Subject: Collaborative arm for small-parts benches

Hello,

We fit out assembly and test benches. Our customers want a seven-axis collaborative robot arm with a two-finger gripper that works beside people without a fence and is taught by leading it by hand. We would take 2,000 a year.

It should reach at least 750 mm from its shoulder to the tool face, and carry 3 kg in the gripper anywhere in that reach, all shift. The joints up to the elbow must turn at 150 degrees a second, those beyond it at 300. It must come back to a taught point within 0.2 mm. The gripper takes parts up to 70 mm wide, holds them with 60 N, and must not let go when the power fails.

The arm has to feel a touch anywhere along its length, and no cable may run along the outside of its links. Without power it must stay where it is, load included, and we must be able to free a trapped person from outside.

One fitter mounts it, so arm and gripper may weigh 22 kg at most. The foot may cover 250 by 210 mm of bench, cable plugs aside. It works indoors, and the arm must be closed to IP40 with the gripper on or off. Other tools fit ISO 9409-1-50-4-M6. Our controller feeds 48 V through a 19-pole M23 plug: 5 A without end, 350 W for a second.

We aim at a works cost of 9,000 euros. A light-metal foundry with a machine shop and an assembly line will build it. They can fund fourteen large tools for the load-bearing body, and they do no soldering on the line.

Regards

# The design

**What the shoulder has to hold**

The hard case is the arm stretched out level with 3 kg in the gripper. I take 316 mm from shoulder to elbow and 384 mm from elbow to wrist, with the elbow axis 82.5 mm to one side of both. The offset lets the arm fold: at a full fold the two link centre lines lie 165 mm apart, which leaves 55 mm between tubes 110 mm across. With the elbow axis on the centre line, the tubes would meet long before that. The offset also adds a little reach, since the straight line is hypot(316, 82.5) + hypot(384, 82.5) = 719 mm. The wrist carries the tool face 88 mm aside and 107 mm on, another 139 mm, so the reach is 858 mm.

The grasp centre lies 103 mm beyond the tool face, or 947 mm from the shoulder. The load alone asks 3 × 9.81 × 0.947 = 28 N m there. With the arm's own weight I estimate 80 N m, still to be tested. At axis 6 the lever is hypot(88, 210) = 228 mm, so the load asks 6.7 N m and the hand a little over 1 N m more.

**Two drives, used seven times**

Coming back to 0.2 mm at this reach rules out gears with backlash, so I choose strain wave sets. The cost aim asks for as few kinds of drive as possible. One large size for all seven axes is tempting, but its gear set, motor and bearings weigh about 0.75 kg against 0.26 kg for a small one. Two of the extra half kilograms would hang at the wrist and add some 7 N m at the shoulder. I settle on two sizes.

Axes 1 to 4 get a size 20 set at 120 to 1, which bears 64 N m as a mean and 113 N m as a repeated peak. Its frameless motor, 64 by 16 mm, gives 1.05 N m, and holding 80 N m takes 80 / 120 = 0.67 N m before losses. Lifting it at a gear efficiency of 70% takes 0.95 N m, so the motor's heating over a shift has to be worked out. At 150 degrees a second the motor turns at 3,000 rpm. Axes 5 to 7 get a size 14 set at 80 to 1, which bears 14 N m as a mean; I rate these drives at 12 N m. That takes 0.15 N m from a 50 by 8 mm motor of 0.25 N m, which turns at about 4,000 rpm for 301 degrees a second. One slim crossed roller bearing in each drive takes thrust and tilting: 60 x 76 x 8 mm in the large one, 50 x 61 x 5 mm in the small one.

To feel a touch anywhere, each joint measures its own torque. The gear's whole torque passes a thin steel shaft with strain gauges. The large one has a web of 19.4 mm over a 17 mm bore. At 113 N m its shear stress is 113,000 × 9.7 / 5,706 = 192 MPa, against about 430 MPa at which quenched and tempered 42CrMo4 yields in shear. Fatigue at the web's ends is still to be worked out. A sleeve round it carries the grease seal without touching the shaft's upper flange, so it takes no share of that torque. The friction of the seal and the main bearing does go past the gauges.

The wires run through the middle of each drive, in a tube with a 14 mm bore (9 mm in the small size). The same tube brings the output's angle back to the joint board, where both encoders are read. One board design serves all seven joints. Pins in the drives stop each axis 0.7 to 11 degrees outside its working range, which also limits the wires' twist.

**Holding still, and letting go**

A friction brake would need springs for 0.67 N m on the motor shaft and a coil strong enough to pull them off. Instead, a 2 W solenoid holds up a 5 mm bolt. When power fails, a spring drops it between the eight teeth of a star on the motor shaft. The joint can sag by less than an eighth of a motor turn, or 0.38 degrees on a large drive, before the bolt catches; with four teeth it would be twice that. The teeth are 5 mm wide, which leaves the bolt nearly 7 mm of free travel in each gap to drop in. A large drive's star sits on a tolerance ring that slips at 0.9 N m, or 108 N m at the joint: above the 80 N m to be held. Whether a catch stays under the gear's 113 N m peak has to be worked out with the ring's spread and the gear's friction.

To free someone, a pointed 4 mm pin goes in through a slit plug and wedges the bolt up. That works on axes 1, 2, 3, 5 and 7. On axis 4 the tool's threaded end pulls the bolt through the elbow's cover, and on axis 6 the forearm's cover must be unclipped first.

**Getting a drive into a link**

Bolting the drives in by an outer flange fails on room. The rims are 96 mm across, and a 110 mm link with a 3.5 mm wall leaves 3.5 mm beside them, while an M4 head needs 7 mm. So the links are split lengthwise. Each drive has a wedge-shaped groove on either side of its seam, and steel blocks in the two halves wedge into it as the shell screws are tightened. Only the last drive's output is bolted instead, to the flange. A 0.6 mm slit between the halves makes sure that the screws clamp the drive and not the shells. I estimate 99 N m by friction on a large drive, still to be tested; keys in the blocks take the rest up to the peak (326 N, or 33 MPa on one key's flank, against 276 MPa for 6061-T6). Two screws of each pair of halves pass through dowel sleeves, which locate the halves and carry the shear.

Milling the shells from solid would take 55 × 184 × 248 mm, or 6.8 kg of aluminium, for one shoulder half. At 2,000 arms a year I have them die-cast in A380, with walls of 3 to 3.5 mm, 2 degrees of draft on the bosses, and only seats, holes and the foot's sole machined. Links 1 and 2 share one pair of castings, and so do links 3 and 4. That makes eleven dies; without sharing it would be fifteen, over the limit. The price is three release holes in the castings that serve no drive and are simply plugged.

The drives' housings are turned from 6061 bar, since they need true bores and no tooling. The 26 clamping blocks in each arm, 52,000 a year, are pressed, sintered and ground. Covers, grip and hand shells are moulded in PC-ABS.

**The hand**

A worm gear motor drives one pinion between two racks, so the fingers stay centred and the worm keeps the grip when power fails. A plain spur gear motor would need its own brake. At 1.65 N m and a pitch radius of 11.2 mm each finger could push 1.65 / 2 / 0.0112 = 74 N; the current limit sets it to about 68 N. At the motor's 3.3 N m peak it would be 147 N. The pads lie 52.5 mm from the rails' ball grooves, so that would tilt a carriage with 7.7 N m, against 18.6 N m allowed. But it would squeeze a trapped hand harder than the 140 N in ISO/TS 15066, so the current limit stays at 68 N for every grip. A hexagon key turns the worm back by hand.

**Wiring, assembly and service**

The foot holds the sockets and a board with a 6.3 A fuse. Supply, data, two stop channels and the returns of the grip's enabling button go from board to board. Sockets come with crimped leads and buttons with headers, so nothing is soldered on the line. Only the hand has a short lead outside.

Each drive is built on the bench. From the foot upward, a drive is laid into one half shell, its wires are plugged in, and the other half is screwed on. At the elbow the parting folds, and the back half goes on at a slant; there one block is laid loose into the groove first. A worn drive comes out whole the same way.

**Check against the brief**

- Reach 750 mm: met, 858 mm.
- 3 kg anywhere, all shift: missed. With 3 kg, axis 2 passes its 64 N m mean beyond about 0.7 m from the base axis. The 80 N m at full stretch is under the repeated peak, but may only be part of a cycle, and it shortens the gear's life. Axis 2 needs a larger gear set, with a mean of at least 100 N m, as the 80 N m is an estimate; what its drive adds in weight and width has to be worked out.
- 150 and 300 degrees a second: to be tested under load at 48 V. For axis 2 with a full load at full stretch, the supply falls short.
- 0.2 mm: to be tested.
- Gripper: 70 mm met, with 79 mm; 60 N, carrying 3 kg at the 68 N limit and holding without power to be tested.
- Feeling a touch: to be tested. Each joint has only one torque bridge, so the controller must check it against motor current and the twist between the encoders. A single processor could spoil all these readings at once, so the joint board has a second, which reads current and encoders itself. The controller opens both stop channels when the two disagree or one falls silent. A faulty first processor could still drive its joint for up to 1.6 s after that, so the second also opens one of the board's two supply switches at once, which cuts the motor off and drops the bolt. How soon that stops a moving joint is to be tested.
- Beside people without a fence: not shown. The arm's contact forces and pressures have to be measured against ISO/TS 15066.
- Teaching by hand: the grip and its enabling button are there; how lightly the arm follows is to be tested.
- No cable along the links: met up to the flange; from there the hand's short lead runs outside.
- Staying put without power: missed. At full stretch axes 2, 4 and 6 can sag together, which comes to 947 × 0.00655 + 620 × 0.00655 + 228 × 0.00982 = 12.5 mm at the gripper, plus what the tolerance rings slip as the bolts catch the falling arm. Stars with four teeth would make it 25 mm. The buyer should say whether this sag may stand. Catching the arm in the stars' narrow gaps and holding the load are to be tested.
- Freeing a person from outside: to be tested under load. Every bolt can be lifted from outside, though axis 6 is slower. A freed joint drops under its load, so the instructions must have the arm held up first.
- 22 kg: met, 18.5 kg with the hand.
- Foot 250 by 210 mm: met, 226 by 190 mm.
- IP40: to be tested. The seams narrow to 0.8 mm or less, against a 1 mm probe. The hand's own finger slot is open.
- Tool face: met, with four M6 on a 50 mm circle, a 31.5 mm centring bore and a 6 mm pin hole.
- Supply: missed, by estimate. Axis 2 at 80 N m and full speed gives out 80 × 2.62 = 210 W. The gear passes on about 70% and the motor about 85%, so the motor draws 210 / 0.7 / 0.85 = 353 W. With 14 W for the seven brakes that makes 367 W: more than the 350 W for a second. Either the supply must give more for that second, or the buyer has to accept a slower lift at full stretch. The 19-pole M23 socket is drawn; whether 5 A without end is enough has to be worked out from a cycle's mean draw.
- Fourteen tools: met, eleven. No soldering on the line: met.
- 9,000 euros: not costed. Two drive sizes, one joint board and the shared castings serve it; a third size for axis 2 won't.

The model that follows doesn't have the larger gear set for axis 2 yet. That, the costing, the open sums and tests, and the buyer's word on the sag and the supply, hold up its release.

design.py (build123d, millimetres) builds the pieces and their assembly, and ends with product, the parts list, where each made piece names the folder of its shop programs. Its other words: bodies: what moves as one, the first standing still; joins: how the copies of a body hold; joints: a tree, each at 0 in the pose drawn; stops: copies that meet at the end of a range; couples: gears, screws, belts and cables; order: each copy with the way it comes from, and how far; show: about six seconds of the product at work; stands: false if it is held, hung or bolted down; mounted: what a wall, door or bench holds; yearly: how many are made in a year; spec: the ratings, loads, sizes and flows of such a product; drives: what moves each axis; tools: tool points with their payload; harnesses: wires and cables with their ends, holds and runs, cut to length; tolerances: datums, sizes and fits that matter, by piece. Part 1 of 4:

FILE: design.py
import math
from functools import cache
from math import cos, degrees, hypot, radians, sin, tan
from types import SimpleNamespace

from build123d import *


# ---- Skeleton
SHOULDER_HEIGHT, UPPER_ARM, FOREARM = 333, 316, 384
ELBOW_OFFSET, WRIST_OFFSET, FLANGE_REACH = 82.5, 88, 107
POSE = (-23.5, -4.5, 54.5, -143, -59, 137, 71)
LIMITS = ((-166, 166), (-105, 105), (-166, 166), (-176, -7), (-165, 165), (25, 265), (-175, 175))
HAND_TURN = -45

# ---- Links
LINK_R, WRIST_R = 55, 44
WALL, WRIST_WALL, PLASTIC = 3.5, 3, 2
GAP = 0.4  # from the middle of a seam to each link
SLIT = 0.6  # between the halves of a link; tolerances and seating take 0.5 at most, so the screws' torque sets the clamp
DRAFT, PANEL_GAP = 2, 0.5
EDGE_DRAFT = 3  # across the wall, on both edges of the wrist's clamp shell
SHOULDER_LENGTH = 193  # seam of the tube to the crossing axis
SHOULDER_DOME, SHOULDER_SWEEP = 74, 150  # centre of the dome; radius of the neck's spine
ELBOW_LENGTH = UPPER_ARM - SHOULDER_LENGTH
ELBOW_BEND = 45
KNEE = ELBOW_OFFSET / sin(radians(ELBOW_BEND))  # elbow axis to the ball where the tube bends
ELBOW_TUBE = ELBOW_LENGTH - KNEE * cos(radians(ELBOW_BEND))
ELBOW_DECK, ELBOW_TOP, ELBOW_PANEL_R = 74, 106, 35.5  # seat and crown of the bumper
ELBOW_PANEL_AT = ELBOW_TOP - 0.8
DROP_TAIL, DROP_TAIL_R, TAIL_POCKET = 66, 15, (6, 58, 97)  # tail of the bumper's teardrop; its pocket's diameter, place and floor
EYELET_ANGLE, EYELET, EYELET_SLOT = 33, (14, 16, 2.2), (5, 9)  # for a tool cable's tie, on the bumper's rim: length, width, thickness
FOREARM_LENGTH = FOREARM - ELBOW_LENGTH
FOREARM_INNER, FOREARM_DECK, FOREARM_TOP, FOREARM_TILT = 53, 82, 117, 3
ARM_R, ARM_TAIL = 30, 164  # half width of the forearm's narrow arm; 12 past the centre of its round end
WRIST_SEAM, FLANGE_SEAM = 16, 51.5  # seams of axes 6 and 7 from the wrist centre
WRIST_END, TOWER_R, TOWER_TOP, PILOT_TOP = 50, 46, 54, 68
FOOT_HEIGHT = SHOULDER_HEIGHT - SHOULDER_LENGTH
FOOT_R, FOOT_TAIL, FOOT_HALF, FOOT_FLANGE = 71.5, 154, 95, 7
FOOT_HOLES = [(x, side * y) for x, y in ((-17, 83), (-136, 66)) for side in (1, -1)]  # 9 mm, for M8
FOOT_FLOOR, FOOT_DRAFT, TAIL_HALF, TAIL_TAPER = 3, 0.8, 66, 4
BAND_LOW, BAND_TAB, BAND_THICK, BADGE_AT, BADGE_R = 104, 84, 2.5, 109, 19
BAND_NOTCH = (12, 5)  # marks the zero of axis 1
STATUS_ANGLE, STATUS_SPAN, STATUS_PEGS, STATUS_LAMP = 102, (9, 79), (22, 66), 32
SOCKETS = [(1, -72, 42, 20), (1, -42, 22, 12), (1, -42, 48, 12), (-1, -60, 32, 12)]  # side, x, z, thread: controller, enabling device, stop, network
SOCKET_DEPTH, PLUG_LENGTH = {20: 12, 12: 9, 8: 8}, {20: 58, 12: 50}
PANEL_PITCH, MATING = {20: 1.5, 12: 1, 8: 1}, {20: 23, 12: 12, 8: 8}  # by panel thread: M23, M12 and M8 circular connectors
BASE_BOARD, BASE_BOARD_AT, BASE_RODS = (46, 70), -28, [(0, -30), (0, 30), (-18, 0)]
CODING = {"A": [45], "B": [225], "D": [45, 180]}  # keys of the M12 sockets, IEC 61076-2-101
BASE_PLUGS = {"supply": (-16, 22), "arm": (12, 4), "enabling": (14, 24), "stop": (-2, 17), "signals": (-7, 4), "link": (-3, -9), "network": (-3, -18)}
ELBOW_HATCH, FOREARM_HATCH, FOREARM_CLIPS, HOOK_WIDTH, BARB = 41, 17, (-78, -146), 11, 0.8  # edges that the bumpers' hooks catch
CROWN_FILLET, HOOK_FILLET = 2, 0.4  # inside the forearm's bumper: between crown and flanks, and round the hooks' roots
ELBOW_SCREWS = [(-58, 49.5)]  # (y, z) of shell screws away from the seats
KNEE_POCKET, POCKET_RUN_OUT = 8, 0.3  # the drilled screw pockets lie a little outward, so they open to the skin and leave no feather edge
FOREARM_SCREWS = [(49.5, -212), (-25, -165)]
FOOT_SCREWS = [(side * y, z) for y, z in ((65.8, 12), (62.4, 78)) for side in (1, -1)]
BRIDGE_SCREW = (48, -39.5)  # (x, z)
RELEASE_SLOT, CAP_SEAT, KEY_ROOM = 0.6, 5, 4.6  # under a bumper's rim; seat of the keypad's screws; room over its board
PILOT_SCREWS, KEY_CIRCLE, KEYPAD_SCREWS, KEYPAD_PLUG = 36.5, 15, 25, (-8, 10)  # radii, and a place

# ---- Drives: z = 0 on the seam, the motor toward +z. Bearings are (bore, outside, width); other sizes across are radii.
# clamp_screws: plain, and through a dowel sleeve; dowel: that sleeve's outside, bore and length; stop: the pins' diameter, fixed and moving length.
# main_play: comes off the radius of the main bearing's seat. The small bearing slides on, as its thin ring follows the aluminium when that warms
GROOVE_AT, BLOCK_SPAN, SEAT_CUTTER, RIM_GAP = 15, 36, 16, 0.6
PAD_SPAN, PAD_RELIEF, CHANNEL_BOND = (38, 50), 0.25, 0.05  # degrees between which a block bears; set-back of its middle; glue line in its channel
NOTCH_DEPTH, WEDGE_ROOM, KEY_PLAY = 2, 0.5, 0.05  # under a groove's floor; travel left to a block's wedge and key; on each side of the key
RAMP, RAMP_SPAN = 30, 43  # shoulder of the seat in the elbow's back half, which goes on at a slant
# Broken edge; then, on the radius, press, light press, centring and slip fits and the gaps for glue and retaining compound
EDGE, PRESS, SNUG, CENTRING, SLIP, BOND, RETAIN = 0.4, 0.015, 0.01, 0.005, 0.02, 0.03, 0.012
LARGE = SimpleNamespace(
    name="Large", link=LINK_R, rim=48, floor=44, groove=5.6, root=4.6, land=8.6, seat=50.6, notch=4.5, clamp=4, clamp_thread=8.5, clamp_at=49.5, boss=10.4, grip=13.5,
    clamp_screws=(20, 25), dowel=(6, 4.3, 8), stop=(5, 16, 12), stop_at=40,
    main=(60, 76, 8), main_play=0, main_top=-10, waist=35, nose=-26, pitch=1, nut=33, seal=(42, 52, 4), bolts=12, screw=2.5, ring_bolts=41, ring=7,
    size=20, ratio=120, cup=25.2, spline=(32, -2, 9), cup_floor=-17.5, hub=16.5, hub_screw=3, hub_bolts=13.4, spline_screw=(3, 16), spline_bolts=29, v_ring=(20, 28, 6),
    tube=8, web=9.7, shaft_end=-58, end_bolts=16.4, end=4.5,
    lower=(25, 37, 7), lower_at=11, upper=(20, 32, 7), stator=32, air_gap=22, stack=(21, 37), spigot=34, motor_bolts=39.7, cover_at=46,
    rated=64, peak=113, speed=150, slips=0.9)
SMALL = SimpleNamespace(
    name="Small", link=WRIST_R, rim=38, floor=35, groove=4.4, root=3, land=6.5, seat=40.4, notch=3.5, clamp=3, clamp_thread=6.5, clamp_at=39.6, boss=8.4, grip=11.3,
    clamp_screws=(16, 20), dowel=(5, 3.3, 6), stop=(2.5, 12, 8), stop_at=33,
    main=(50, 61, 5), main_play=0.008, main_top=-10.5, waist=27, nose=-22, pitch=0.75, nut=27.6, seal=(30, 37, 4), bolts=8, screw=2, ring_bolts=32.8, ring=5,
    size=14, ratio=80, cup=17.6, spline=(23.5, 3, 10), cup_floor=-12.5, hub=12, hub_screw=2.5, hub_bolts=9.4, spline_screw=(2, 12), spline_bolts=21, v_ring=(13.6, 19.6, 4.5),
    tube=5.5, web=6.8, shaft_end=-29.5, end_bolts=10.9, end=3,
    lower=(17, 26, 5), lower_at=11.8, upper=(15, 24, 5), stator=25, air_gap=17.5, stack=(20, 28), spigot=27.5, motor_bolts=32.2, cover_at=36,
    rated=12, peak=23, speed=301, slips=0.25)
FLANGE, CUP_BOSS, BACKING, SENSOR_DISC, TUBE_WALL, LIP, WAVE_WIDTH = 4, 3, 3, 1.5, 1, 1.2, 6
V_RING_STRETCH, V_RING_PRESS = 0.04, 0.15  # shares of its bore and fitted width
BRIM = (2, 2)  # of the flange ring, for the press's anvil: how far it passes the housings' rims, and its thickness
SPLINE_SCREWS, END_PILOT = 12, 2.2  # through the rigid ring; length of the output shaft's seat
# Hard stops: one pin stands in the gear housing. For each axis, the turn at which the flange ring is bolted on, and those of its holes that take a pin
STOP_ANGLE, STOP_GAP = 90, 0.5
STOPS = {1: (0, [270]), 2: (0, [210, 330]), 3: (0, [270]), 4: (0, [187, 353]), 5: (0, [270]), 6: (135, [211, 310]), 7: (-45, [270])}
SHIM, SLIP_RING = 0.2, (0.75, 6)  # friction shims; height and width of the brake's tolerance ring
LEAD_HOLE, GROMMET_HOLE, GROMMET_PANEL = 2.6, 6.5, 1.5
TOP_CIRCLE, BRAKE_CIRCLE, BRAKE_ANGLE, LEAD_ANGLE = 21, 21.5, 60, 150  # circles of the rods and the brake bolt; places of the bolt and the motor's leads
ROD, PCB, BOARD_R, BOARD_HOLE, ENCODER_R, GUIDE_TOP = 10, 1.6, 38, 9, 17, 10.4
POST_CIRCLE, LEAD_CIRCLE, LEAD_SLOT, LEAD_PASS, ENCODER_HUB, PCB_HOLE = 23.8, 23.1, 8, 5, 10, 2.7
READER_AT, COLLAR_AT = 13.5, 5.9  # midway between the master track (32 pairs of 1.5 mm poles) and the nonius track; lower end of the guide's collar
RING_AT, RING_DISC, SET_SCREW_AT, SET_SCREW = 1.4, 4, 2.3, 4  # board to encoder ring, 0.5 over its reader; the output ring's disc; height and length of its set screw
SPANNER_SLOT = (4, 1.5)
JOINT_PLUGS = {"in": (-2, -28), "out": (15, -24), "motor": (-28, 0), "brake": (26, 13), "gauge": (31, -1), "grip": (-18.5, -24), "keypad": (23, 21), "hand": (26.5, -12)}
SOLENOID, SOLENOID_LENGTH, SOLENOID_EARS, SOLENOID_FOOT, SOLENOID_PASS = (8, 10), 22, [(0, 7.5), (0, -7.5)], 1.5, 12.4
BOLT_D, BOLT_STEM, BOLT_STUD, BOLT_HEAD, BOLT_CONE, BOLT_STROKE, STAR_TEETH, STAR_TOOTH = 5, 2.5, 2.4, (12, 5), (2.5, 2), 3, 8, 5
BRAKE_PLACE = Rot(0, 0, BRAKE_ANGLE) * Pos(BRAKE_CIRCLE, 0, 0)
RELEASE_PIN, RELEASE_HOLE, PULL_THREAD = 4, 5, 2  # the unlocking tool: a pointed pin, with a thread at its other end
PLUG_SEAT, PLUG_BOSS, PLUG_SHOULDER = 2.5, 8, (RELEASE_PIN + 0.2, 1)  # depth of a release plug's seat; its boss in the elbow's bumper; bore and thickness under the plug
RELEASE_GUIDE, GUIDE_SUNK = (7, 18), 0.4  # the tube that aims it: its hole in the shell, and its length; its face under the skin
SCOOP_SPOT, SCOOP_PAD = (9, 4.4), (6.2, 2.9)  # spot face for that hole in the shoulder's scoop, across and deep; the pad behind it, half width and thickness

# ISO 4762 and ISO 261: head diameter, key, pitch, clearance hole, counterbore
METRIC = {2: (3.8, 1.5, 0.4, 2.3, 4.3), 2.5: (4.5, 2, 0.45, 2.8, 5), 3: (5.5, 2.5, 0.5, 3.4, 6), 4: (7, 3, 0.7, 4.5, 7.6), 5: (8.5, 4, 0.8, 5.5, 9), 6: (10, 5, 1, 6.6, 10.6)}
HEAD, KEY, PITCH, CLEAR, SINK = ({size: row[k] for size, row in METRIC.items()} for k in range(5))
TAPPING, TAPPING_PILOT = 2.9, 2.3

# ---- Flange and hand: z = 0 on the flange's face, +z toward the fingers
ISO_R, ISO_CIRCLE, ISO_BORE, ISO_DEPTH, ISO_PIN = 31.5, 25, 15.75, 6, 6  # ISO 9409-1-50-4-M6
FLANGE_FLOOR = 1.5  # shuts the centring bore off from the wires
BODY_R, BODY_END, BODY_BOLTS, BODY_LEDGE, SOCKET_AT = 43, -19, 39, 4, -25
SOCKET_NUT, SOCKET_SPOT = (10, 2), 11.6  # lock nut of the hand's socket, across flats and thick; its spot face
BODY_GROOVES, BODY_GROOVE = (-51.5, -47, -42.5), (2, 0.8)  # places; width and depth
GRIP_HALF, GRIP_TIP, GRIP_Z, GRIP_SCREWS, BUTTON_AT, BUTTON_D = 29, 74, (-38, -13), 7.5, 58, 12
GRIP_SEAT, COUPLING, DOWEL_SEAT = 45.5, 9, ISO_PIN - 0.02  # seat of the grip's screws, thickness of the coupling, its hole for the dowel
HAND_TOP, HAND_BOTTOM = (2, 90, 18.5), (67, 103, 17.5)  # z, half length, half thickness
HAND_CORNERS = [(side * y, z) for y, z in ((84.6, 7.2), (96.8, 61.8)) for side in (1, -1)]
FRAME_Z, FRAME_HALF, FRAME_SCREWS, HAND_LEAD = (41, 46), (13.5, 94), 28, -75
RACK_BACK, RACK_SHIFT, CHEEK = 13.8, 0.1, (14.1, 15.4, 9, 54.5)  # cheeks hold the racks in mesh: x from and to, half length, z
SPACER_AT, SPACER, SPACER_SLOT, POST_SEAT = 22, (26.8, 8), 13.6, 6  # two walls between coupling and frame; seat of their screws
POSTS = [(x, side * SPACER_AT) for x in (10.1, -10.1) for side in (1, -1)]
WORM_AT = (0, 28)  # (x, z) of the motor's axis
GEARBOX_SCREWS = [(x, y) for x in (8, -8) for y in (13, -13)]
HAND_BOARD, HAND_BOARD_AT, HAND_RODS = (29, 52), -55, [(9, 21), (-9, -21)]
HAND_PLUGS = {"lead": (-1, HAND_BOARD_AT - HAND_LEAD - 0.5), "motor": (4, -20)}
RAIL, RAIL_SCREWS, CARRIAGE_AT, FINGER_Z = (16, 96), (26, 46, 66, 86), 36, 56  # miniature rail, size 9, with the long carriage
RAIL_SECTION, RAIL_SEAT, CARRIAGE = (9, 6.5), 3, (20, 39.9)
RAIL_CHANNEL = (RAIL_SECTION[0] + 0.1, 1)  # locates both rails on the pinion's centre line
CARRIAGE_SCREWS = [(x, CARRIAGE_AT + y) for x in (7.5, -7.5) for y in (8, -8)]
FINGER_FOOT, FINGER_SPOT = 61.5, 7  # seat of the carriage's screws, and their spot faces
RACK_LUG, RACK_SCREWS = (12.5, 16, 39), [(19.5, 58.7), (35.5, 58.7)]  # x of its face, y from and to; (y, z)
MODULE, TEETH, GEAR_Z, SHAFT_R, SHAFT_FLAT = 0.8, 28, (48, 55.7), 3, 2.5
STROKE, OPENING, GRASP, FINGER_WIDTH = 40, 21, 103, 20  # each finger; as drawn; grasp centre
TIP_SEAT, TIP_PEGS, TIP_PEG = 11.5, (6, -6), 2.5  # seat of the tip's screw; pegs that keep the tip from turning
FINGER = [(13, FINGER_Z), (48, FINGER_Z), (48, FINGER_FOOT), (26, FINGER_FOOT, 3.5), (26, 72, 6), (15, 94, 8), (15, 112, 2), (8, 112), (8, 91, 6), (13, 70, 8)]  # (y, z) when shut; flat flanks


# ---- Modelling aids
def outline(corners, plane=Plane.XY):
    """A face from corners (u, v) or (u, v, radius)."""
    with BuildSketch() as sketch:
        with BuildLine():
            Polyline(*[c[:2] for c in corners], close=True)
        make_face()
        for u, v, *radius in corners:
            if radius:
                fillet(sketch.vertices().sort_by_distance((u, v, 0))[0], radius[0])
    return plane * sketch.sketch.face()


def half_section(corners):
    """The section of a turned piece from (radius, z) corners, with its sharp outside edges broken."""
    points = [Vector(c) for c in corners]
    sense = sum(a.cross(b).Z for a, b in zip(points, points[1:] + points[:1]))
    broken = []
    for before, at, after in zip(points[-1:] + points, points, points[1:] + points[:1]):
        back, on = before - at, after - at
        short = min(back.length, on.length)
        size = short if short < 0.65 else min(EDGE, round(short / 3, 1))  # a low step is all chamfer
        sharp = at.X > 0 and on.cross(back).Z * sense > 0 and back.get_angle(on) < 100
        broken += [at + back.normalized() * size, at + on.normalized() * size] if sharp else [at]
    return outline(list(dict.fromkeys((round(p.X, 6), round(p.Y, 6)) for p in broken)), Plane.XZ)


def ring_section(inner, outer, low, high):
    return half_section([(inner, low), (outer, low), (outer, high), (inner, high)])


def spun(corners):
    """A solid of revolution about Z from corners that may be rounded; its seam lies off the partings."""
    return Solid.revolve(outline(corners, Plane.XZ), 360, Axis.Z).rotate(Axis.Z, 40)


def slab(x=(-400, 400), y=(-400, 400), z=(-400, 400)):
    return Solid.make_box(x[1] - x[0], y[1] - y[0], z[1] - z[0], Plane((x[0], y[0], z[0])))


def peg(at, way, d, length, draft=0):
    """A round body from a point along a direction; with draft it widens on its way."""
    plane = Plane(at, z_dir=way)
    return Solid.make_cone(d / 2, d / 2 + length * tan(radians(draft)), length, plane) if draft else Solid.make_cylinder(d / 2, length, plane)


def tapped(at, way, size, depth):
    """A blind thread and the drilled hole that runs on under it."""
    return peg(at, way, size, depth).fuse(peg(at, way, size - PITCH[size], depth + 2 * PITCH[size]))


def sunk(at, way, size, length):
    """A clearance hole that starts under a screw's head, and the counterbore over it."""
    return peg(at, way, CLEAR[size], length).fuse(peg(at, -Vector(way), SINK[size], 45))


def ruled(*faces):
    return Solid.make_loft([face.outer_wire() for face in faces], True)


def polar(r, angle, z=0):
    return (r * cos(radians(angle)), r * sin(radians(angle)), z)


def spaced(count, first=0):
    return [first + 360 * k / count for k in range(count)]


# A sculpted link is a few rounds that run into each other. Its form gives a point's distance from the skin,
# and the link is lofted through sections of that form: the outside at depth 0, the room at the wall's depth.
def blend(a, b, size):
    """Two rounds joined, with a fillet."""
    return min(a, b) - (max(size - abs(a - b), 0) ** 3 / (6 * size * size) if size > 0 else 0)


def ease(value, start, end):
    """Rises smoothly from 0 at start to 1 at end: it lets a fillet run out."""
    t = min(max((value - start) / (end - start), 0), 1)
    return t * t * (3 - 2 * t)


def trim(a, b, size):
    """One round cut by another, with a rounded edge."""
    return -blend(-a, -b, size)


def taper(point, a, b, radius_a, radius_b):
    """A cone with ball ends."""
    along = [q - p for p, q in zip(a, b)]
    length = hypot(*along)
    ahead = sum((v - p) * w for v, p, w in zip(point, a, along)) / length
    aside = math.sqrt(max(math.dist(point, a) ** 2 - ahead**2, 0))
    slope = (radius_b - radius_a) / length
    near = min(max(ahead + aside * slope / math.sqrt(1 - slope**2), 0), length)
    return hypot(ahead - near, aside) - radius_a - slope * near


def section(form, depth, side, y0, z0, y1, z1, x=0, lean=0):
    """One side of the form's outline, to well past the parting, in the plane through (y0, z0) and (y1, z1) that leans from X toward -Z."""
    centre, half = (x, (y0 + y1) / 2, (z0 + z1) / 2), Vector(0, y1 - y0, z1 - z0) / 2
    up = Vector(cos(radians(lean)), 0, -sin(radians(lean))) * LINK_R * side
    points = []
    for angle in range(-105, 106, 10):
        way = tuple(up * cos(radians(angle)) + half * sin(radians(angle)))
        at = lambda t: [p + t * w for p, w in zip(centre, way)]
        reach, step = 0, 0.05
        while step > 1e-5:
            reach, step = (reach + step, step) if form(*at(reach + step)) < -depth else (reach, step / 2)
        points.append(Vector(*at(reach)))
    return Wire([Edge.make_spline(points, parameters=list(range(len(points)))), Edge.make_line(points[-1], points[0])])


def eased(rows):
    """Further rows of sizes between the given ones, on a fair curve from the first to the last."""
    for _ in range(2):
        rows = [rows[0], *([p + (q - p) * t for p, q in zip(a, b)] for a, b in zip(rows, rows[1:]) for t in (0.25, 0.75)), rows[-1]]
    return rows


def lofted(form, rows, depth, side):
    """The link through its rows of section planes."""
    return Solid.make_loft([section(form, depth, side, *row) for row in eased(rows)[2:-2]])


def domed(shape, rows):
    """A cap through rows of sizes of one outline."""
    rows = eased(rows)
    return Solid.make_loft([shape(*row).outer_wire() for row in (rows[0], *rows[2:-3], rows[-1])])


# ---- Skins
# A mouth is where a link takes a drive: on the middle of the seam, Z into the link, X the way its halves part.
SHOULDER_TUBE = Pos(0, 0, -SHOULDER_LENGTH)
BARREL = Rot(90, 0, 0)
KNEE_PLACE = Pos(0, 0, -KNEE) * Rot(0, -ELBOW_BEND, 0)
ELBOW_MOUTH = KNEE_PLACE * Pos(0, 0, -ELBOW_TUBE)
FOREARM_TUBE = Pos(0, 0, -FOREARM_LENGTH)
FOREARM_HEAD = Pos(0, -WRIST_SEAM, 0) * BARREL
WRIST_MOUTH = Pos(0, 0, WRIST_SEAM) * Rot(180, 0, 0) * Rot(0, 0, -90)
TOWER = Pos(WRIST_OFFSET, 0, 0) * Rot(-90, 0, 0)
TOWER_MOUTH = TOWER * Pos(0, 0, -FLANGE_SEAM)
FOOT_MOUTH = Pos(0, 0, FOOT_HEIGHT) * Rot(180, 0, 0)


def beyond(mouth, d):
    """The room of the neighbouring link, which ends a shell at its mouth."""
    return mouth * peg((0, 0, GAP), (0, 0, -1), 2 * d.link + 1.2, 50)


def roof(height, slope=1):
    """All beyond a deck at y = -height that falls from the parting to both sides."""
    fall = 100 * tan(radians(slope))
    return Solid.extrude(outline([(-100, fall - height), (0, -height), (100, fall - height), (100, -200), (-100, -200)], Plane.XY.offset(-300)), (0, 0, 400))


def shoulder_form(x, y, z):
    """Links 1 and 2: a tube that sweeps aside into a domed barrel, scooped out for its twin's barrel."""
    start = -math.sqrt(SHOULDER_SWEEP**2 - (SHOULDER_SWEEP - SHOULDER_DOME) ** 2)
    turn = min(max(math.atan2(z - start, y + SHOULDER_SWEEP), 0), math.asin(-start / SHOULDER_SWEEP))
    neck = hypot(x, y + SHOULDER_SWEEP * (1 - cos(turn)), max(z, start) - start - SHOULDER_SWEEP * sin(turn)) - LINK_R
    scoop = blend(0.47 * y + 0.88 * (z + 86), y + 4 + 0.12 * (z + 55), 26) + 15 * (x / LINK_R) ** 2
    barrel = hypot(x, min(y + SHOULDER_DOME, 0), z) - LINK_R
    return blend(trim(neck, scoop, 20), barrel, 16 * ease(-z, 0, 30) * ease(-y, -6, 14) * ease(y, -75, -35))


SHOULDER_ROWS = [(55, -206, -55, -206), (55, -178, -55, -178), (55, -150, -55, -150), (55, -130, -55, -130), (46, -114, -56, -114), (26, -100, -58, -100),
                 (8, -87, -64, -86), (0, -74, -75, -70), (-2, -64, -92, -52), (-3, -58, -116, -32), (-3, -56, -128, -4), (-3, -55, -122, 26),
                 (-2, -55, -100, 48), (0, -55, -72, 55), (3, -55, -42, 55), (6, -55, -12, 55), (9, -55, 22, 55)]


@cache
def shoulder_skin(side, depth=0):
    return lofted(shoulder_form, SHOULDER_ROWS, depth, side)


def elbow_form(x, y, z):
    """Links 3 and 4: a ball-ended tube, and a slanting neck from it to a barrel that ends as a teardrop."""
    knee, bend = (0, 0, -KNEE), radians(ELBOW_BEND)
    tube = taper((x, y, z), knee, (100 * sin(bend), 0, -KNEE - 100 * cos(bend)), LINK_R, LINK_R)
    along = (z + KNEE) * cos(bend) - x * sin(bend) + ELBOW_TUBE
    neck = taper((x, y, z), (0, -2, -KNEE), (0, -50, -24), LINK_R - 3, LINK_R - 10)
    drop = taper((x, 0, z), (0, 0, 0), (0, 0, -DROP_TAIL - 0.5 * (y + ELBOW_DECK)), LINK_R - 0.2, DROP_TAIL_R - 3)
    web = trim(blend(neck, drop, 22 * ease(-z, 15, 70) * ease(y, -110, -50)), y + 5 + 9 * (x / LINK_R) ** 2, 24)
    body = blend(tube, web, 26 * ease(along, 4, 44) * ease(hypot(x / 2, y - 6, z + 58), 2, 30))
    barrel = hypot(x, z) - LINK_R
    return trim(blend(body, barrel, 14 * ease(-z, 5, 40) * ease(-y, 0, 16) * ease(y, -66, -24)), -y - ELBOW_DECK - 26, 30)


def knee_row(along, lean):
    at = (KNEE_PLACE * Pos(0, 0, along)).position
    return (LINK_R, at.Z, -LINK_R, at.Z, at.X, lean)


ELBOW_ROWS = [knee_row(-50, -45), knee_row(-35, -44), knee_row(-22, -37), knee_row(-9, -27), (54, -108, -58, -108, 0, -17), (50, -92, -64, -92, 0, -7),
              (38, -76, -72, -80, 0, -1), (22, -65, -88, -68, 0, 0), (6, -60, -98, -54, 0, 0), (-1, -58, -100, -36, 0, 0), (-2, -57, -100, -14, 0, 0),
              (-2, -56, -100, 14, 0, 0), (-2, -55, -92, 46, 0, 0), (0, -55, -66, 55, 0, 0), (2, -55, -38, 55, 0, 0), (4, -55, -10, 55, 0, 0), (6, -55, 20, 55, 0, 0)]


@cache
def elbow_skin(side, depth=0):
    return lofted(elbow_form, ELBOW_ROWS, depth, side).cut(roof(ELBOW_DECK - depth))


def forearm_form(x, y, z):
    """Link 5: a tube, sliced on a slant, that flares into a narrow arm on one side and ends in the barrel of axis 6."""
    flare = taper((x, y, z), (0, -4, -228), (0, -74, -160), LINK_R - 5, ARM_R)
    root = trim(blend(hypot(x, y) - LINK_R, flare, 30 * ease(z, -258, -215) * ease(-y, 0, 50)), z + 100 - 0.3 * y, 50)
    plan = blend(hypot(x, z - min(max(z, 12 - ARM_TAIL), 0)) - ARM_R + 0.5, hypot(x, z) - WRIST_R, 18 * ease(-z, 0, 30))
    inner = y + FOREARM_INNER + 3 * (x / ARM_R) ** 2 + 0.03 * hypot(x, 1)
    scoop = blend(0.56 * y + 0.83 * (z + 162) + 6 * (x / LINK_R) ** 2, inner, 36)
    arm = blend(root, trim(plan, y + 20, 10), 4 + 30 * ease(y, -FOREARM_DECK - 6, -50) * ease(z, -215, -170))
    barrel = trim(hypot(x, z) - WRIST_R, y - 10, 4)
    return trim(blend(trim(arm, scoop, 20), barrel, 14 * ease(-z, 5, 36) * ease(y, -FOREARM_DECK, -58)), -y - FOREARM_DECK - 18, 18)


FOREARM_ROWS = [(55, -272, -55, -272), (55, -250, -56, -250), (55, -228, -66, -228), (55, -208, -78, -210), (50, -192, -92, -198), (30, -178, -98, -184), (8, -164, -98, -168),
                (-14, -150, -98, -152), (-36, -134, -98, -136), (-52, -116, -98, -116), (-53, -92, -98, -92), (-53, -68, -98, -66), (-53, -53, -98, -42),
                (-51, -47, -98, -16), (-48, -45, -98, 14), (-44, -44, -90, 42), (-36, -44, -64, 44), (-24, -44, -36, 44), (-8, -44, -6, 44)]


@cache
def forearm_skin(side, depth=0):
    return lofted(forearm_form, FOREARM_ROWS, depth, side).cut(roof(FOREARM_DECK - depth))


def egg(x, low, high, z0, z1):
    """A section across X that is widest on the parting y = 0."""
    points = [Vector(x, (high if u > 0 else -low) * u * (1 + 0.14 * v * v), (z0 + z1 + (z1 - z0) * v * (1 + 0.14 * u * u)) / 2) for u, v, _ in (polar(1, a) for a in spaced(16))]
    ways = [Vector(0, 1, -0.03), Vector(0, -1, -0.03)]
    return Wire([Edge.make_spline(points[4::-1] + points[:11:-1], ways), Edge.make_spline(points[4:13], ways[::-1])])


BRIDGE_ROWS = [(2, -37, 38, -44, 11), (30, -35, 46, -45, 12), (58, -28, 51, -44, 15), (86, -18, 52, -41, 30)]  # x, y from and to, z from and to


@cache
def wrist_skin(depth=0):
    """Link 6: the short barrel of axis 6, bridged to the tower of axis 7."""
    r, wide, end = WRIST_R - depth, TOWER_R - depth, depth - WRIST_END
    past = 3 * bool(depth)
    barrel = spun([(0, end - 0.6), (1.5, end - 0.6), (18, end, 60), (r, end + 5, 18 - depth), (r, WRIST_SEAM + 2 + past), (0, WRIST_SEAM + 2 + past)])
    tower = spun([(0, -FLANGE_SEAM - 2 - past), (r - 0.2, -FLANGE_SEAM - 2 - past), (r + 0.3, -22, 6), (wide - 0.4, -17, 6), (wide, 0), (wide - 1.5, TOWER_TOP - depth), (0, TOWER_TOP - depth)])
    bridge = Solid.make_loft([egg(x, low + depth, high - depth, z0 + depth, z1 - depth) for x, low, high, z0, z1 in BRIDGE_ROWS])
    return barrel.fuse(bridge, TOWER * tower)


def foot_form(x, y, z):
    """Link 0: a cone that necks in under the band, and runs out lower at the front than at the sides."""
    side = (FOOT_R - LINK_R - 0.05 * z) * (1 - ease(z, 80, BAND_LOW))
    front = -blend((LINK_R - FOOT_R) * (1 - z / (BAND_TAB - 6)), 0, 2)
    share = ease(degrees(math.atan2(abs(y), x)), 22, 64)
    steep = 1 + 0.25 * share * ease(z, 78, 88) * (1 - ease(z, 94, BAND_LOW))
    return (hypot(x, y) - LINK_R - side * share - front * (1 - share)) / steep


FOOT_ROWS = [(60, z, -60, z) for z in (-24, 4, 32, 58, 76, 88, 100, 112, 132, 156)]
TAIL_ROWS = [(4, 96, 38), (-44, 94, 34), (-80, 80, 26), (-115, 56, 20), (-148, 30, 12)]  # x, height, corner radius


@cache
def foot_skin(side, depth=0):
    cone = lofted(foot_form, FOOT_ROWS, depth, side)
    if side > 0:
        return cone
    arches = []
    for x, high, corner in TAIL_ROWS:
        half, top = TAIL_HALF + x * tan(radians(TAIL_TAPER)) - depth, high - depth * (1 - x / 500)
        arches.append(outline([(-half, -8), (half, -8), (half, top, corner - depth), (-half, top, corner - depth)], Plane.YZ.offset(x)).outer_wire())
    return cone.fuse(Solid.make_loft(arches) & slab(x=(TAIL_ROWS[-1][0] + 1 + depth, 2)))


def keyhole(height, head, half, tail, tilt=0):
    """An outline of the forearm's bumper, at y = -height over axis 6 and tilted down toward the elbow."""
    waist = 45
    turn = degrees(math.acos((half + waist) / (head + waist)))
    (a, b, _), low = polar(head, -turn), -(head + waist) * sin(radians(turn))
    with BuildSketch() as sketch:
        with BuildLine():
            ThreePointArc((a, b), (0, head), (-a, b))
            RadiusArc((-a, b), (-half, low), waist)
            Line((-half, low), (-half, -tail))
            Bezier((-half, -tail), (-half, -tail - 1.9 * half), (half, -tail - 1.9 * half), (half, -tail))
            Line((half, -tail), (half, low))
            RadiusArc((half, low), (a, b), waist)
        make_face()
    return Pos(0, -height, 0) * Rot(tilt, 0, 0) * (Plane.XZ * sketch.sketch.face())


def teardrop(height, head, tip, tail):
    """An outline of the elbow's bumper at y = -height."""
    lean = degrees(math.asin((head - tip) / tail))
    (a, b, _), (c, d, _) = polar(head, -lean), polar(tip, -lean)
    with BuildSketch() as sketch:
        with BuildLine():
            ThreePointArc((a, b), (0, head), (-a, b))
            Line((-a, b), (-c, d - tail))
            ThreePointArc((-c, d - tail), (0, -tail - tip), (c, d - tail))
            Line((c, d - tail), (a, b))
        make_face()
    return Plane.XZ.offset(height) * sketch.sketch.face()


# ---- Link shells: die-cast halves that clamp the drives
# A screw place lies on the parting; the screw's head is on its +Z side.
def across(y, z):
    return Pos(0, y, z) * Rot(0, 90, 0)


def clamp_screws(mouth, d):
    return [(mouth * across(side * d.clamp_at, GROOVE_AT), d) for side in (1, -1)]


SHOULDER_SEATS = [(SHOULDER_TUBE, LARGE), (BARREL, LARGE)]
ELBOW_SEATS = [(ELBOW_MOUTH, LARGE), (BARREL, LARGE)]
FOREARM_SEATS = [(FOREARM_TUBE, LARGE), (FOREARM_HEAD, SMALL)]
WRIST_SEATS = [(WRIST_MOUTH, SMALL), (TOWER_MOUTH, SMALL)]
FOOT_SEATS = [(FOOT_MOUTH, LARGE)]
SHOULDER_FIXINGS = clamp_screws(SHOULDER_TUBE, LARGE) + clamp_screws(BARREL, LARGE)
KNEE_FIXINGS = clamp_screws(ELBOW_MOUTH, LARGE)
ELBOW_FIXINGS = clamp_screws(BARREL, LARGE)[1:] + [(across(*at), LARGE) for at in ELBOW_SCREWS]
TURNED_FIXINGS = [(place * Rot(180, 0, 0), d) for place, d in clamp_screws(BARREL, LARGE)[:1]]  # driven from the back, as the other link stands before it
FOREARM_FIXINGS = clamp_screws(FOREARM_TUBE, LARGE) + [(across(*at), LARGE) for at in FOREARM_SCREWS] + clamp_screws(FOREARM_HEAD, SMALL)
WRIST_FIXINGS = clamp_screws(WRIST_MOUTH, SMALL) + [(Pos(BRIDGE_SCREW[0], 0, BRIDGE_SCREW[1]) * Rot(-90, 0, 0), SMALL)]
TOWER_FIXINGS = clamp_screws(TOWER_MOUTH, SMALL)
FOOT_FIXINGS = clamp_screws(FOOT_MOUTH, LARGE) + [(across(*at), LARGE) for at in FOOT_SCREWS]
# Two screws of each pair of halves pass through dowel sleeves, which carry the shear across the slit
DOWELLED = [*SHOULDER_FIXINGS[::2], *ELBOW_FIXINGS, *FOREARM_FIXINGS[::4], *WRIST_FIXINGS[:2], *TOWER_FIXINGS, *FOOT_FIXINGS[4:]]
FOOT_LANDS = FOOT_FIXINGS[2:4]  # here the foot's front seats on the foot


def dowelled(place):
    return any(place is other for other, _ in DOWELLED)


def thread_depth(place, d):
    return d.clamp_thread + (d.clamp_screws[1] - d.clamp_screws[0]) * dowelled(place)


def dowel_seat(d, side):
    """Diameter and depth: the sleeve is pressed into the back half, and slides in the front one."""
    return d.dowel[0] + 2 * SNUG * side, d.dowel[2] / 2 + WEDGE_ROOM * (side > 0)


def one_side(side, rest=False):
    """The front or back half's side of the parting, or all the rest."""
    return slab(x=sorted((SLIT * (side > 0), (-300 if rest else 300) * side)))


def seat_ribs(seats, side):
    # A band at each mouth, in which the seat of the insert block is milled
    ribs = []
    for mouth, d in seats:
        bore, far, low, high = d.rim + RIM_GAP, d.link + 25, GROOVE_AT - d.groove - 2, GROOVE_AT + d.groove + 2
        corners = [(far, low - 1.7), (bore, low), (bore, high), (far, high + 1.7)]
        if mouth is ELBOW_MOUTH:  # its flank lets the die go on the slant
            corners = [(far, 3), (bore, low), (bore, high), (far, high + (1.7 if side > 0 else 52))]
        width = outline([(10, -0.70 * d.rim), (d.link + 3, -0.92 * d.rim), (d.link + 3, 0.92 * d.rim), (10, 0.70 * d.rim)], Plane.XY.offset(-10))
        ribs.append(mouth * Rot(0, 0, 90 - 90 * side) * (spun(corners).rotate(Axis.Z, 50) & Solid.extrude(width, (0, 0, 80))))
    return ribs


def less(room, *features):
    """A shell's room, less what stands in it."""
    for feature in features:
        room = max(room.cut(feature).solids(), key=lambda solid: solid.area)
    return room


def bosses(fixings, side, length, slimmer=0, back=20):
    return [place * peg((0, 0, -back * side), (0, 0, side), d.boss - slimmer - 2 * back * tan(radians(DRAFT)), length + back, DRAFT) for place, d in fixings]


def head_pockets(fixings, side, more=0):
    """Cored pockets for the screws' heads in the front half. Long bosses are cored from the back too."""
    long = [SHOULDER_FIXINGS[3][0].position, FOREARM_FIXINGS[3][0].position]
    cored = [(place, d) for place, d in fixings if side > 0 or place.position in long]
    return [place * peg((0, 0, side * (d.grip - more)), (0, 0, side), SINK[d.clamp] + more, 52, 1.5) for place, d in cored]


def cored_holes(fixings, side):
    """The head pockets, and tapered leads in the larger bosses for the drill."""
    leads = [place * peg((0, 0, 14 * side), (0, 0, -side), 3.3 if side > 0 else 2.75, 15, 1.5 if side > 0 else 1) for place, d in fixings if d is LARGE]
    return head_pockets(fixings, side) + leads


def screw_holes(fixings, side):
    """Clearance holes in the front half, threads in the back half, and the dowel sleeves' seats."""
    holes = [place * (peg((0, 0, -1), (0, 0, 1), CLEAR[d.clamp], d.grip + 2) if side > 0 else tapped((0, 0, 1), (0, 0, -1), d.clamp, thread_depth(place, d) + 1)) for place, d in fixings]
    seats = [(place, *dowel_seat(d, side)) for place, d in fixings if dowelled(place)]
    return holes + [place * spun([(0, -0.5 * side), (size / 2, -0.5 * side), (size / 2, depth * side), (0, (depth + 0.3 * size) * side)]) for place, size, depth in seats]


def release_place(mouth, d, form, spot_depth=0):
    """On the skin or its spot face, Z outward: here the unlocking pin goes in, slides over the solenoid, wedges under the cone of the bolt's head and keeps it lifted"""
    line = mouth * Pos(BRAKE_PLACE.position.X - (BOLT_STEM + RELEASE_PIN) / 2, BRAKE_CIRCLE, d.cover_top + SOLENOID_LENGTH + RELEASE_PIN / 2) * Rot(-90, 0, 0)
    return next(place for step in range(600) if form(*(place := line * Pos(0, 0, step / 10)).position) > 0) * Pos(0, 0, -spot_depth)


SCOOP_RELEASE = (SHOULDER_TUBE, LARGE, shoulder_form, SCOOP_SPOT[1])


def release_places(shell):
    """Axis 4 is unlocked through its bumper, and axis 6 with its bumper unclipped."""
    return [release_place(*way) for way in {"foot": [(FOOT_MOUTH, LARGE, foot_form)], "shoulder": [SCOOP_RELEASE, (BARREL, LARGE, shoulder_form)], "elbow": [(ELBOW_MOUTH, SMALL, elbow_form)],
                                            "wrist": [(TOWER_MOUTH, SMALL, lambda x, y, z: hypot(x - WRIST_OFFSET, z) - TOWER_R + 1.5 * y / TOWER_TOP)]}[shell]]


def release_holes(shell):
    return [place * peg((0, 0, 4), (0, 0, -1), *RELEASE_GUIDE) for place in release_places(shell)]


def scoop_pad():
    """Backs the spot face in the shoulder's scoop; it runs along the die's pull until it meets the wall."""
    def face(x):
        half, thick = (size + x * tan(radians(DRAFT)) for size in SCOOP_PAD)
        return outline([(-half, -thick), (half, -thick, 2.5), (half, 10), (-half, 10)], Plane.YZ.offset(x))

    return release_place(*SCOOP_RELEASE) * ruled(face(-10), face(25))


def seat_outline(d, span=BLOCK_SPAN, cutter=SEAT_CUTTER):
    """The arc that an insert block fills, with the run-out of the seat's cutter at both ends."""
    with BuildSketch() as sketch:
        SlotArc(Edge.make_three_point_arc(*(polar(d.seat - SEAT_CUTTER / 2, a) for a in (-span, 0, span))), cutter)
    return sketch.sketch.face()


def ramp_length(d):
    return (d.seat - d.rim - RIM_GAP) / tan(radians(RAMP))


def seat_cuts(seats, side, ramped=False):
    """The milled channel for each mouth's insert block; its shoulder toward the mouth is square, or a ramp."""
    cuts = []
    for mouth, d in seats:
        low, place = GROOVE_AT - d.groove + ramp_length(d) * ramped, mouth * Rot(0, 0, 90 - 90 * side)
        cuts.append(place * Solid.extrude(Pos(0, 0, low) * seat_outline(d), (0, 0, GROOVE_AT + d.groove - low)))
        if ramped:
            cuts.append(place * ruled(*(Pos(0, 0, low - back) * seat_outline(d, RAMP_SPAN, SEAT_CUTTER - 2 * back * tan(radians(RAMP))) for back in (0, 5))))
    return cuts


def band_cores(side):
    """The shoulder's wall swells toward the neck, so the barrel's band is cored to two ribs and the ends of the channel."""
    def window(x, y0, y1, less):
        return outline([(y, GROOVE_AT + way * (4.6 - less)) for y, way in ((y0 + less, -1), (y1 - less, -1), (y1 - less, 1), (y0 + less, 1))], Plane.YZ.offset(x))

    return [BARREL * Rot(0, 0, 90 - 90 * side) * ruled(window(20, *span, 0), window(70, *span, 2.2)) for span in ((-60, -35.5), (-33, 33), (35.5, 60))]


@cache
def shoulder_casting(side):
    tube, barrel = seat_ribs(SHOULDER_SEATS, side)
    pads = [scoop_pad()] if side > 0 else []
    with BuildPart() as shell:
        add(shoulder_skin(side) & one_side(side))
        add(less(shoulder_skin(side, WALL), tube, barrel.cut(*band_cores(side)), *bosses(SHOULDER_FIXINGS, side, 52), *pads), mode=Mode.SUBTRACT)
        add([beyond(*seat) for seat in SHOULDER_SEATS] + cored_holes(SHOULDER_FIXINGS, side), mode=Mode.SUBTRACT)
    return shell.part


def make_shoulder_shell(side):
    with BuildPart() as shell:
        add(shoulder_casting(side))
        add(seat_cuts(SHOULDER_SEATS, side) + screw_holes(SHOULDER_FIXINGS, side), mode=Mode.SUBTRACT)
        if side > 0:
            add(release_place(*SCOOP_RELEASE) * peg((0, 0, 0), (0, 0, 1), SCOOP_SPOT[0], 10), mode=Mode.SUBTRACT)
            add(release_holes("shoulder"), mode=Mode.SUBTRACT)
    return shell.part


def elbow_side(side, rest=False):
    """One half's side of the elbow's parting, which folds at the knee to hold both axes, or all the rest."""
    slit, edge = SLIT * (side > 0), (-300 if rest else 300) * side
    far = (KNEE_PLACE * Pos(slit, 0, -200)).position
    corners = [(slit, 200), (slit, slit * tan(radians(ELBOW_BEND / 2)) - KNEE), (far.X, far.Z), (edge, far.Z), (edge, 200)]
    return Solid.extrude(outline(corners, Plane.XZ.offset(-200)), (0, -400, 0))


def elbow_hatch(more=0):
    return Solid.extrude(teardrop(ELBOW_DECK - 6, 44 + more, 14 + more, 46), (0, -10, 0)) & slab(x=(-ELBOW_HATCH - more, ELBOW_HATCH + more))


def knee_lugs():
    """The back half's threads at the knee lie in ribs that run along the die's pull."""
    at = KNEE_FIXINGS[0][0].position

    def face(way, x, more):
        y, z = LARGE.clamp_at - 3.8 - more, at.Z + 2.8 + more
        corners = [(y, z, 2), (y + 4, z + 1), (y + 12, z + 18), (70, z + 18), (70, z - 50), (y, z - 50)]
        return outline([(way * u, *rest) for u, *rest in corners], Plane.YZ.offset(at.X + x))

    return [ruled(face(way, 10, 0), face(way, -70, 2.4)) & ELBOW_MOUTH * slab(z=(GROOVE_AT - 4, 200)) for way in (1, -1)]


@cache
def elbow_casting(side):
    knee = bosses(KNEE_FIXINGS, side, 42, 1.8) if side > 0 else knee_lugs()
    with BuildPart() as shell:
        add(elbow_skin(side) & elbow_side(side))
        add(less(elbow_skin(side, WALL), *seat_ribs(ELBOW_SEATS, side), *knee, *bosses(TURNED_FIXINGS, -side, 50), *bosses(ELBOW_FIXINGS, side, 50)), mode=Mode.SUBTRACT)
        add([beyond(*seat) for seat in ELBOW_SEATS] + cored_holes(TURNED_FIXINGS, -side) + cored_holes(ELBOW_FIXINGS, side), mode=Mode.SUBTRACT)
        add(elbow_hatch(), mode=Mode.SUBTRACT)
    return shell.part


def make_elbow_shell(side):
    with BuildPart() as shell:
        add(elbow_casting(side))
        add(seat_cuts(ELBOW_SEATS[:1], side, side < 0) + seat_cuts(ELBOW_SEATS[1:], side), mode=Mode.SUBTRACT)
        add(screw_holes(KNEE_FIXINGS + ELBOW_FIXINGS, side) + screw_holes(TURNED_FIXINGS, -side), mode=Mode.SUBTRACT)
        if side > 0:
            add([place * peg((0, out * POCKET_RUN_OUT, d.grip), (0, 0, 1), KNEE_POCKET, 30) for (place, d), out in zip(KNEE_FIXINGS, (1, -1))], mode=Mode.SUBTRACT)
        else:
            add(release_holes("elbow"), mode=Mode.SUBTRACT)
    return shell.part


def forearm_hatches(more=0):
    """One over the drive, and two windows for the bumper's hooks."""
    x, half, deck = FOREARM_HATCH + more, HOOK_WIDTH / 2 + 0.9 + more, Plane.XZ.offset(FOREARM_DECK - 6)
    windows = [outline([(x, z - half, 1), (x, z + half, 1), (0, z + half + 1), (-x, z + half, 1), (-x, z - half, 1), (0, z - half - 1)], deck) for z in FOREARM_CLIPS]
    return [Solid.extrude(face, (0, -10, 0)) for face in (teardrop(FOREARM_DECK - 6, 38 + more, 12 + more, 42), *windows)]


@cache
def forearm_casting(side):
    with BuildPart() as shell:
        add(forearm_skin(side) & one_side(side))
        add(less(forearm_skin(side, WRIST_WALL), *seat_ribs(FOREARM_SEATS, side), *bosses(FOREARM_FIXINGS, side, 50)), mode=Mode.SUBTRACT)
        add([beyond(*seat) for seat in FOREARM_SEATS] + cored_holes(FOREARM_FIXINGS, side), mode=Mode.SUBTRACT)
        add(forearm_hatches(), mode=Mode.SUBTRACT)
    return shell.part


def make_forearm_shell(side):
    with BuildPart() as shell:
        add(forearm_casting(side))
        add(seat_cuts(FOREARM_SEATS, side) + screw_holes(FOREARM_FIXINGS, side), mode=Mode.SUBTRACT)
    return shell.part


# Three castings, so that both drives go in from the side
WRIST_PARTS = {"upper": (dict(y=(SLIT, 200)), 1, WRIST_SEATS[:1], WRIST_FIXINGS),
               "lower": (dict(x=(-200, WRIST_OFFSET), y=(-200, 0)), -1, WRIST_SEATS, WRIST_FIXINGS + TOWER_FIXINGS),
               "clamp": (dict(x=(WRIST_OFFSET + SLIT, 200), y=(-200, 0)), 1, WRIST_SEATS[1:], TOWER_FIXINGS)}


@cache
def wrist_casting(which):
    share, side, seats, fixings = WRIST_PARTS[which]
    with BuildPart() as shell:
        add(wrist_skin() & slab(**share))
        add(less(wrist_skin(WRIST_WALL), *seat_ribs(seats, side), *bosses(fixings, side, 50)), mode=Mode.SUBTRACT)
        add([beyond(*seat) for seat in WRIST_SEATS] + head_pockets(fixings, side), mode=Mode.SUBTRACT)
        add(TOWER * peg((0, 0, TOWER_TOP + 1), (0, 0, -1), 62, 6, 5), mode=Mode.SUBTRACT)
        if which == "clamp":  # its two edges take their draft across the wall, so that the seams are as narrow at the crown as at the parting
            top, low, mouth, fall = TOWER_R - WRIST_WALL - 0.5, WRIST_R - WRIST_WALL - 0.5, GAP - FLANGE_SEAM, 10 * tan(radians(EDGE_DRAFT))
            add(TOWER * spun([(0, 1), (top, 0), (top + 10, -fall), (low + 10, mouth + fall), (low, mouth), (0, mouth - 1)]).rotate(Axis.Z, 140), mode=Mode.INTERSECT)
    return shell.part


def make_wrist_upper():
    with BuildPart() as shell:
        add(wrist_casting("upper"))
        add(seat_cuts(WRIST_SEATS[:1], 1) + screw_holes(WRIST_FIXINGS, 1) + release_holes("wrist"), mode=Mode.SUBTRACT)
        with Locations(TOWER * Pos(0, 0, TOWER_TOP)), PolarLocations(PILOT_SCREWS, 3):
            Hole(1.5, 4)
    return shell.part

def make_wrist_lower():
    with BuildPart() as shell:
        add(wrist_casting("lower"))
        add(seat_cuts(WRIST_SEATS, -1) + screw_holes(WRIST_FIXINGS + TOWER_FIXINGS, -1), mode=Mode.SUBTRACT)
    return shell.part


def make_wrist_clamp():
    with BuildPart() as shell:
        add(wrist_casting("clamp"))
        add(seat_cuts(WRIST_SEATS[1:], 1) + screw_holes(TOWER_FIXINGS, 1), mode=Mode.SUBTRACT)
    return shell.part


def above(z, slope):
    """All above a floor that lies at z on the parting and rises toward the tail by a slope."""
    return Pos(0, 0, z) * Rot(0, slope, 0) * slab(z=(0, 300))


BASE_FLOOR = Pos(0, 0, FOOT_FLOOR) * Rot(0, FOOT_DRAFT, 0) * Pos(BASE_BOARD_AT, 0, 0)


def socket_place(side, x, z):
    """A place on the tail's flank, Z outward."""
    return Pos(x, side * (TAIL_HALF + x * tan(radians(TAIL_TAPER))), z) * Rot(0, 0, side * TAIL_TAPER) * Rot(-90 * side, 0, 0)


@cache
def foot_casting(side):
    sole, floor = (above(0.3, -1), above(3.5, -1.5)) if side > 0 else (above(-2.5, FOOT_DRAFT), above(FOOT_FLOOR, FOOT_DRAFT))  # draft on the sole
    edge = [(1, FOOT_HALF), (-34, FOOT_HALF - 1, 10), (-56, 78, 20), (-FOOT_TAIL, 74, 14)]
    with BuildPart() as shell:
        add(foot_skin(side))
        if side < 0:
            add(Solid.extrude(outline(edge + [(x, -y, *r) for x, y, *r in edge[::-1]], Plane.XY.offset(-6)), (0, 0, 20)).cut(above(FOOT_FLANGE, -FOOT_DRAFT)))
        add(sole & one_side(side), mode=Mode.INTERSECT)
        add(less(foot_skin(side, WALL) & floor, *seat_ribs(FOOT_SEATS, side), *bosses(FOOT_FIXINGS, side, 60)), mode=Mode.SUBTRACT)
        if side > 0:
            add([place * peg((0, 0, 0), (0, 0, 1), d.boss - 1.4, SLIT + 1, DRAFT) for place, d in FOOT_LANDS])
        add([beyond(*FOOT_SEATS[0])] + cored_holes(FOOT_FIXINGS, side), mode=Mode.SUBTRACT)
    return shell.part


def make_foot_front():
    with BuildPart() as shell:
        add(foot_casting(1))
        add(seat_cuts(FOOT_SEATS, 1) + screw_holes(FOOT_FIXINGS, 1) + release_holes("foot"), mode=Mode.SUBTRACT)
    return shell.part


def make_foot():
    with BuildPart() as foot:
        add(foot_casting(-1))
        split(bisect_by=Plane.XY)
        add(seat_cuts(FOOT_SEATS, -1) + screw_holes(FOOT_FIXINGS, -1), mode=Mode.SUBTRACT)
        with Locations(*FOOT_HOLES):
            Hole(4.5, 10)
        with Locations(BASE_FLOOR), Locations(*BASE_RODS):
            Hole(1.25, 6)
        for side, x, z, thread in SOCKETS:
            with Locations(socket_place(side, x, z)):
                Hole(thread / 2, WALL + 1)
        add([peg(polar(58, side * STATUS_ANGLE, z), polar(1, side * STATUS_ANGLE), 4, 20) for side in (1, -1) for z in STATUS_PEGS], mode=Mode.SUBTRACT)
    return foot.part


# ---- Moulded covers
def hook(edge, deck, top, width):
    """A snap hook that hangs from a bumper, through a hatch whose edge lies at x = edge, and catches under the deck."""
    over, under = deck[0] - edge * tan(radians(1)), deck[1] - edge * tan(radians(1)) - 0.1
    side = [(edge - 2.1, -top), (edge + 1.1, -top), (edge + 0.7, -over), (edge - 0.05, -over), (edge - 0.05, -under),
            (edge + BARB, -under), (edge + BARB, 0.6 - under), (edge - 0.6, 3 - under), (edge - 1.6, 3 - under)]
    front = [(-top, -width / 2 - 0.6), (3 - under, -width / 2), (3 - under, width / 2), (-top, width / 2 + 0.6)]
    return Solid.extrude(outline(side, Plane.XY.offset(-20)), (0, 0, 40)) & Solid.extrude(outline(front, Plane.YZ), (60, 0, 0))


def pry_slot(edge, deck, width, start=1.5):
    """A low gap in the bumper's rim beside a hook, for the mould's slide and the blade that frees the hook."""
    corners = [(edge + start, -width / 2 - 1), (edge + 80, -width / 2 - 3), (edge + 80, width / 2 + 3), (edge + start, width / 2 + 1)]
    return Solid.extrude(outline(corners, Plane.XZ.offset(deck + RELEASE_SLOT - edge * tan(radians(1)))), (0, 12, 0))


def both_sides(shape, *levels):
    return [Pos(0, 0, z) * Rot(0, turn, 0) * shape for z in levels for turn in (0, 180)]


def elbow_cap(depth=0):
    """The teardrop bumper's outside, or its room."""
    rows = [(ELBOW_DECK - 1.2 - depth, LINK_R + 0.2, DROP_TAIL_R, DROP_TAIL), (ELBOW_DECK + 10, LINK_R, DROP_TAIL_R, DROP_TAIL - 5),
            (ELBOW_TOP - 8 - depth / 2, 50.5, 17, 47), (ELBOW_TOP - depth * 1.3, 39 + depth / 2, 30, 13)]
    return domed(teardrop, [(height, head - depth, tip - depth, tail) for height, head, tip, tail in rows])


def locator(edge):
    """A rib whose tip enters the elbow's hatch at its end, z = edge."""
    way = math.copysign(1, edge)
    side = [(3.5, -3.4), (3.5, -0.7), (-0.3, -0.15), (-0.4, 24), (-32, 24), (-32, -4.5)]
    front = [(-0.5, 4 - ELBOW_DECK), (0.5, 4 - ELBOW_DECK), (0.9, -ELBOW_TOP), (-0.9, -ELBOW_TOP)]
    return Solid.extrude(outline([(y - ELBOW_DECK, edge + way * z) for y, z in side], Plane.YZ.offset(-2)), (4, 0, 0)) & Solid.extrude(outline(front, Plane.XY.offset(-100)), (0, 0, 200))


def eyelets():
    """A slotted tab on each flank of the elbow bumper's rim."""
    length, width, thick = EYELET

    def pad(start, end, half, height, less, radius):
        return outline([(start + less, less - half, 1), (end - less, less - half, radius), (end - less, half - less, radius), (start + less, half - less, 1)], Plane.XZ.offset(height))

    low, top, slot = ELBOW_DECK - 2, ELBOW_DECK - 1 + thick, (LINK_R + 5, LINK_R + 5 + EYELET_SLOT[0], EYELET_SLOT[1] / 2)
    tab = ruled(*(pad(LINK_R - 1.8, LINK_R + length, width / 2, *level, 3) for level in ((low, 0), (top, 0.2)))).cut(ruled(pad(*slot, low - 1, 0.3, 1), pad(*slot, top + 1, 0, 1)))
    return [(Rot(0, turn, 0) * tab) & roof(ELBOW_DECK) for turn in (EYELET_ANGLE, 180 - EYELET_ANGLE)]


def tail_pocket(more=0):
    size, at, floor = TAIL_POCKET
    return peg((0, more - floor, -at), (0, -1, 0), size + 2 * more, 10, 3)


ELBOW_RELEASE = BARREL * Pos(polar(BRAKE_CIRCLE, BRAKE_ANGLE, ELBOW_PANEL_AT))  # here the unlocking tool screws into the release cone and pulls the brake bolt


def make_elbow_bumper():
    bore, shoulder = PLUG_SHOULDER
    with BuildPart() as bumper:
        add(elbow_cap() & roof(ELBOW_DECK))
        add(less(elbow_cap(PLASTIC), tail_pocket(1.5), ELBOW_RELEASE * peg((0, 0, -PLUG_SEAT - shoulder), (0, 0, 1), PLUG_BOSS, 5, DRAFT)), mode=Mode.SUBTRACT)
        catch = hook(ELBOW_HATCH, (ELBOW_DECK, ELBOW_DECK - WALL), ELBOW_TOP - 3, HOOK_WIDTH)
        hatch, outside = elbow_hatch().bounding_box(), roof(ELBOW_DECK).cut(elbow_cap(PLASTIC / 2))
        add([rib.cut(outside) for rib in (*both_sides(catch, 0), locator(hatch.max.Z), locator(hatch.min.Z))])
        add(eyelets())
        add(tail_pocket(), mode=Mode.SUBTRACT)
        add(both_sides(pry_slot(ELBOW_HATCH, ELBOW_DECK, HOOK_WIDTH), 0), mode=Mode.SUBTRACT)
        add(BARREL * peg((0, 0, ELBOW_PANEL_AT), (0, 0, 1), 2 * (ELBOW_PANEL_R + PANEL_GAP), 2, 5), mode=Mode.SUBTRACT)
        with Locations(ELBOW_RELEASE):
            CounterBoreHole(bore / 2, RELEASE_HOLE / 2, PLUG_SEAT, 5)
    return bumper.part


def make_elbow_panel():
    with BuildPart() as panel:
        revolve(outline([(0, 0), (ELBOW_PANEL_R, 0), (ELBOW_PANEL_R - 0.2, 1.6, 0.6), (12, 2.6, 150), (0, 2.6)], Plane.XZ), Axis.Z)
        add(peg(polar(BRAKE_CIRCLE, BRAKE_ANGLE, -1), (0, 0, 1), 6, 5, 3), mode=Mode.SUBTRACT)
    return panel.part


def forearm_cap(depth=0):
    """The keyhole bumper's outside, or its room."""
    rows = [(FOREARM_DECK - 1 - depth, WRIST_R + 2.6, ARM_R + 1, 0, 0), (FOREARM_DECK + 11 - depth / 3, WRIST_R + 2.4, ARM_R + 0.4, 4, 0),
            (FOREARM_TOP - 8 - depth / 2, 38.5, 23.5, 11, 2), (FOREARM_TOP - depth * 1.3, 32.5 + depth / 2, 18 + depth / 2, 14, FOREARM_TILT)]
    return domed(keyhole, [(height, head - depth, half - depth, ARM_TAIL - shorter, tilt) for height, head, half, shorter, tilt in rows])


def bumper_skirt():
    """A crescent that carries the bumper on down the front of the barrel."""
    wall = outline([(WRIST_R + 0.7, 0.5), (WRIST_R + 2.45, 0.5), (WRIST_R + 2.1, -28), (WRIST_R + 1, -28)], Plane.XZ)
    crescent = Solid.revolve(wall, 180, Axis.Z).split(Plane(Pos(0, 0, -13) * Rot(-15, 0, 0))).split(Plane(Pos(0, 2, 0) * Rot(-80, 0, 0)))
    return BARREL * Pos(0, 0, FOREARM_DECK) * crescent
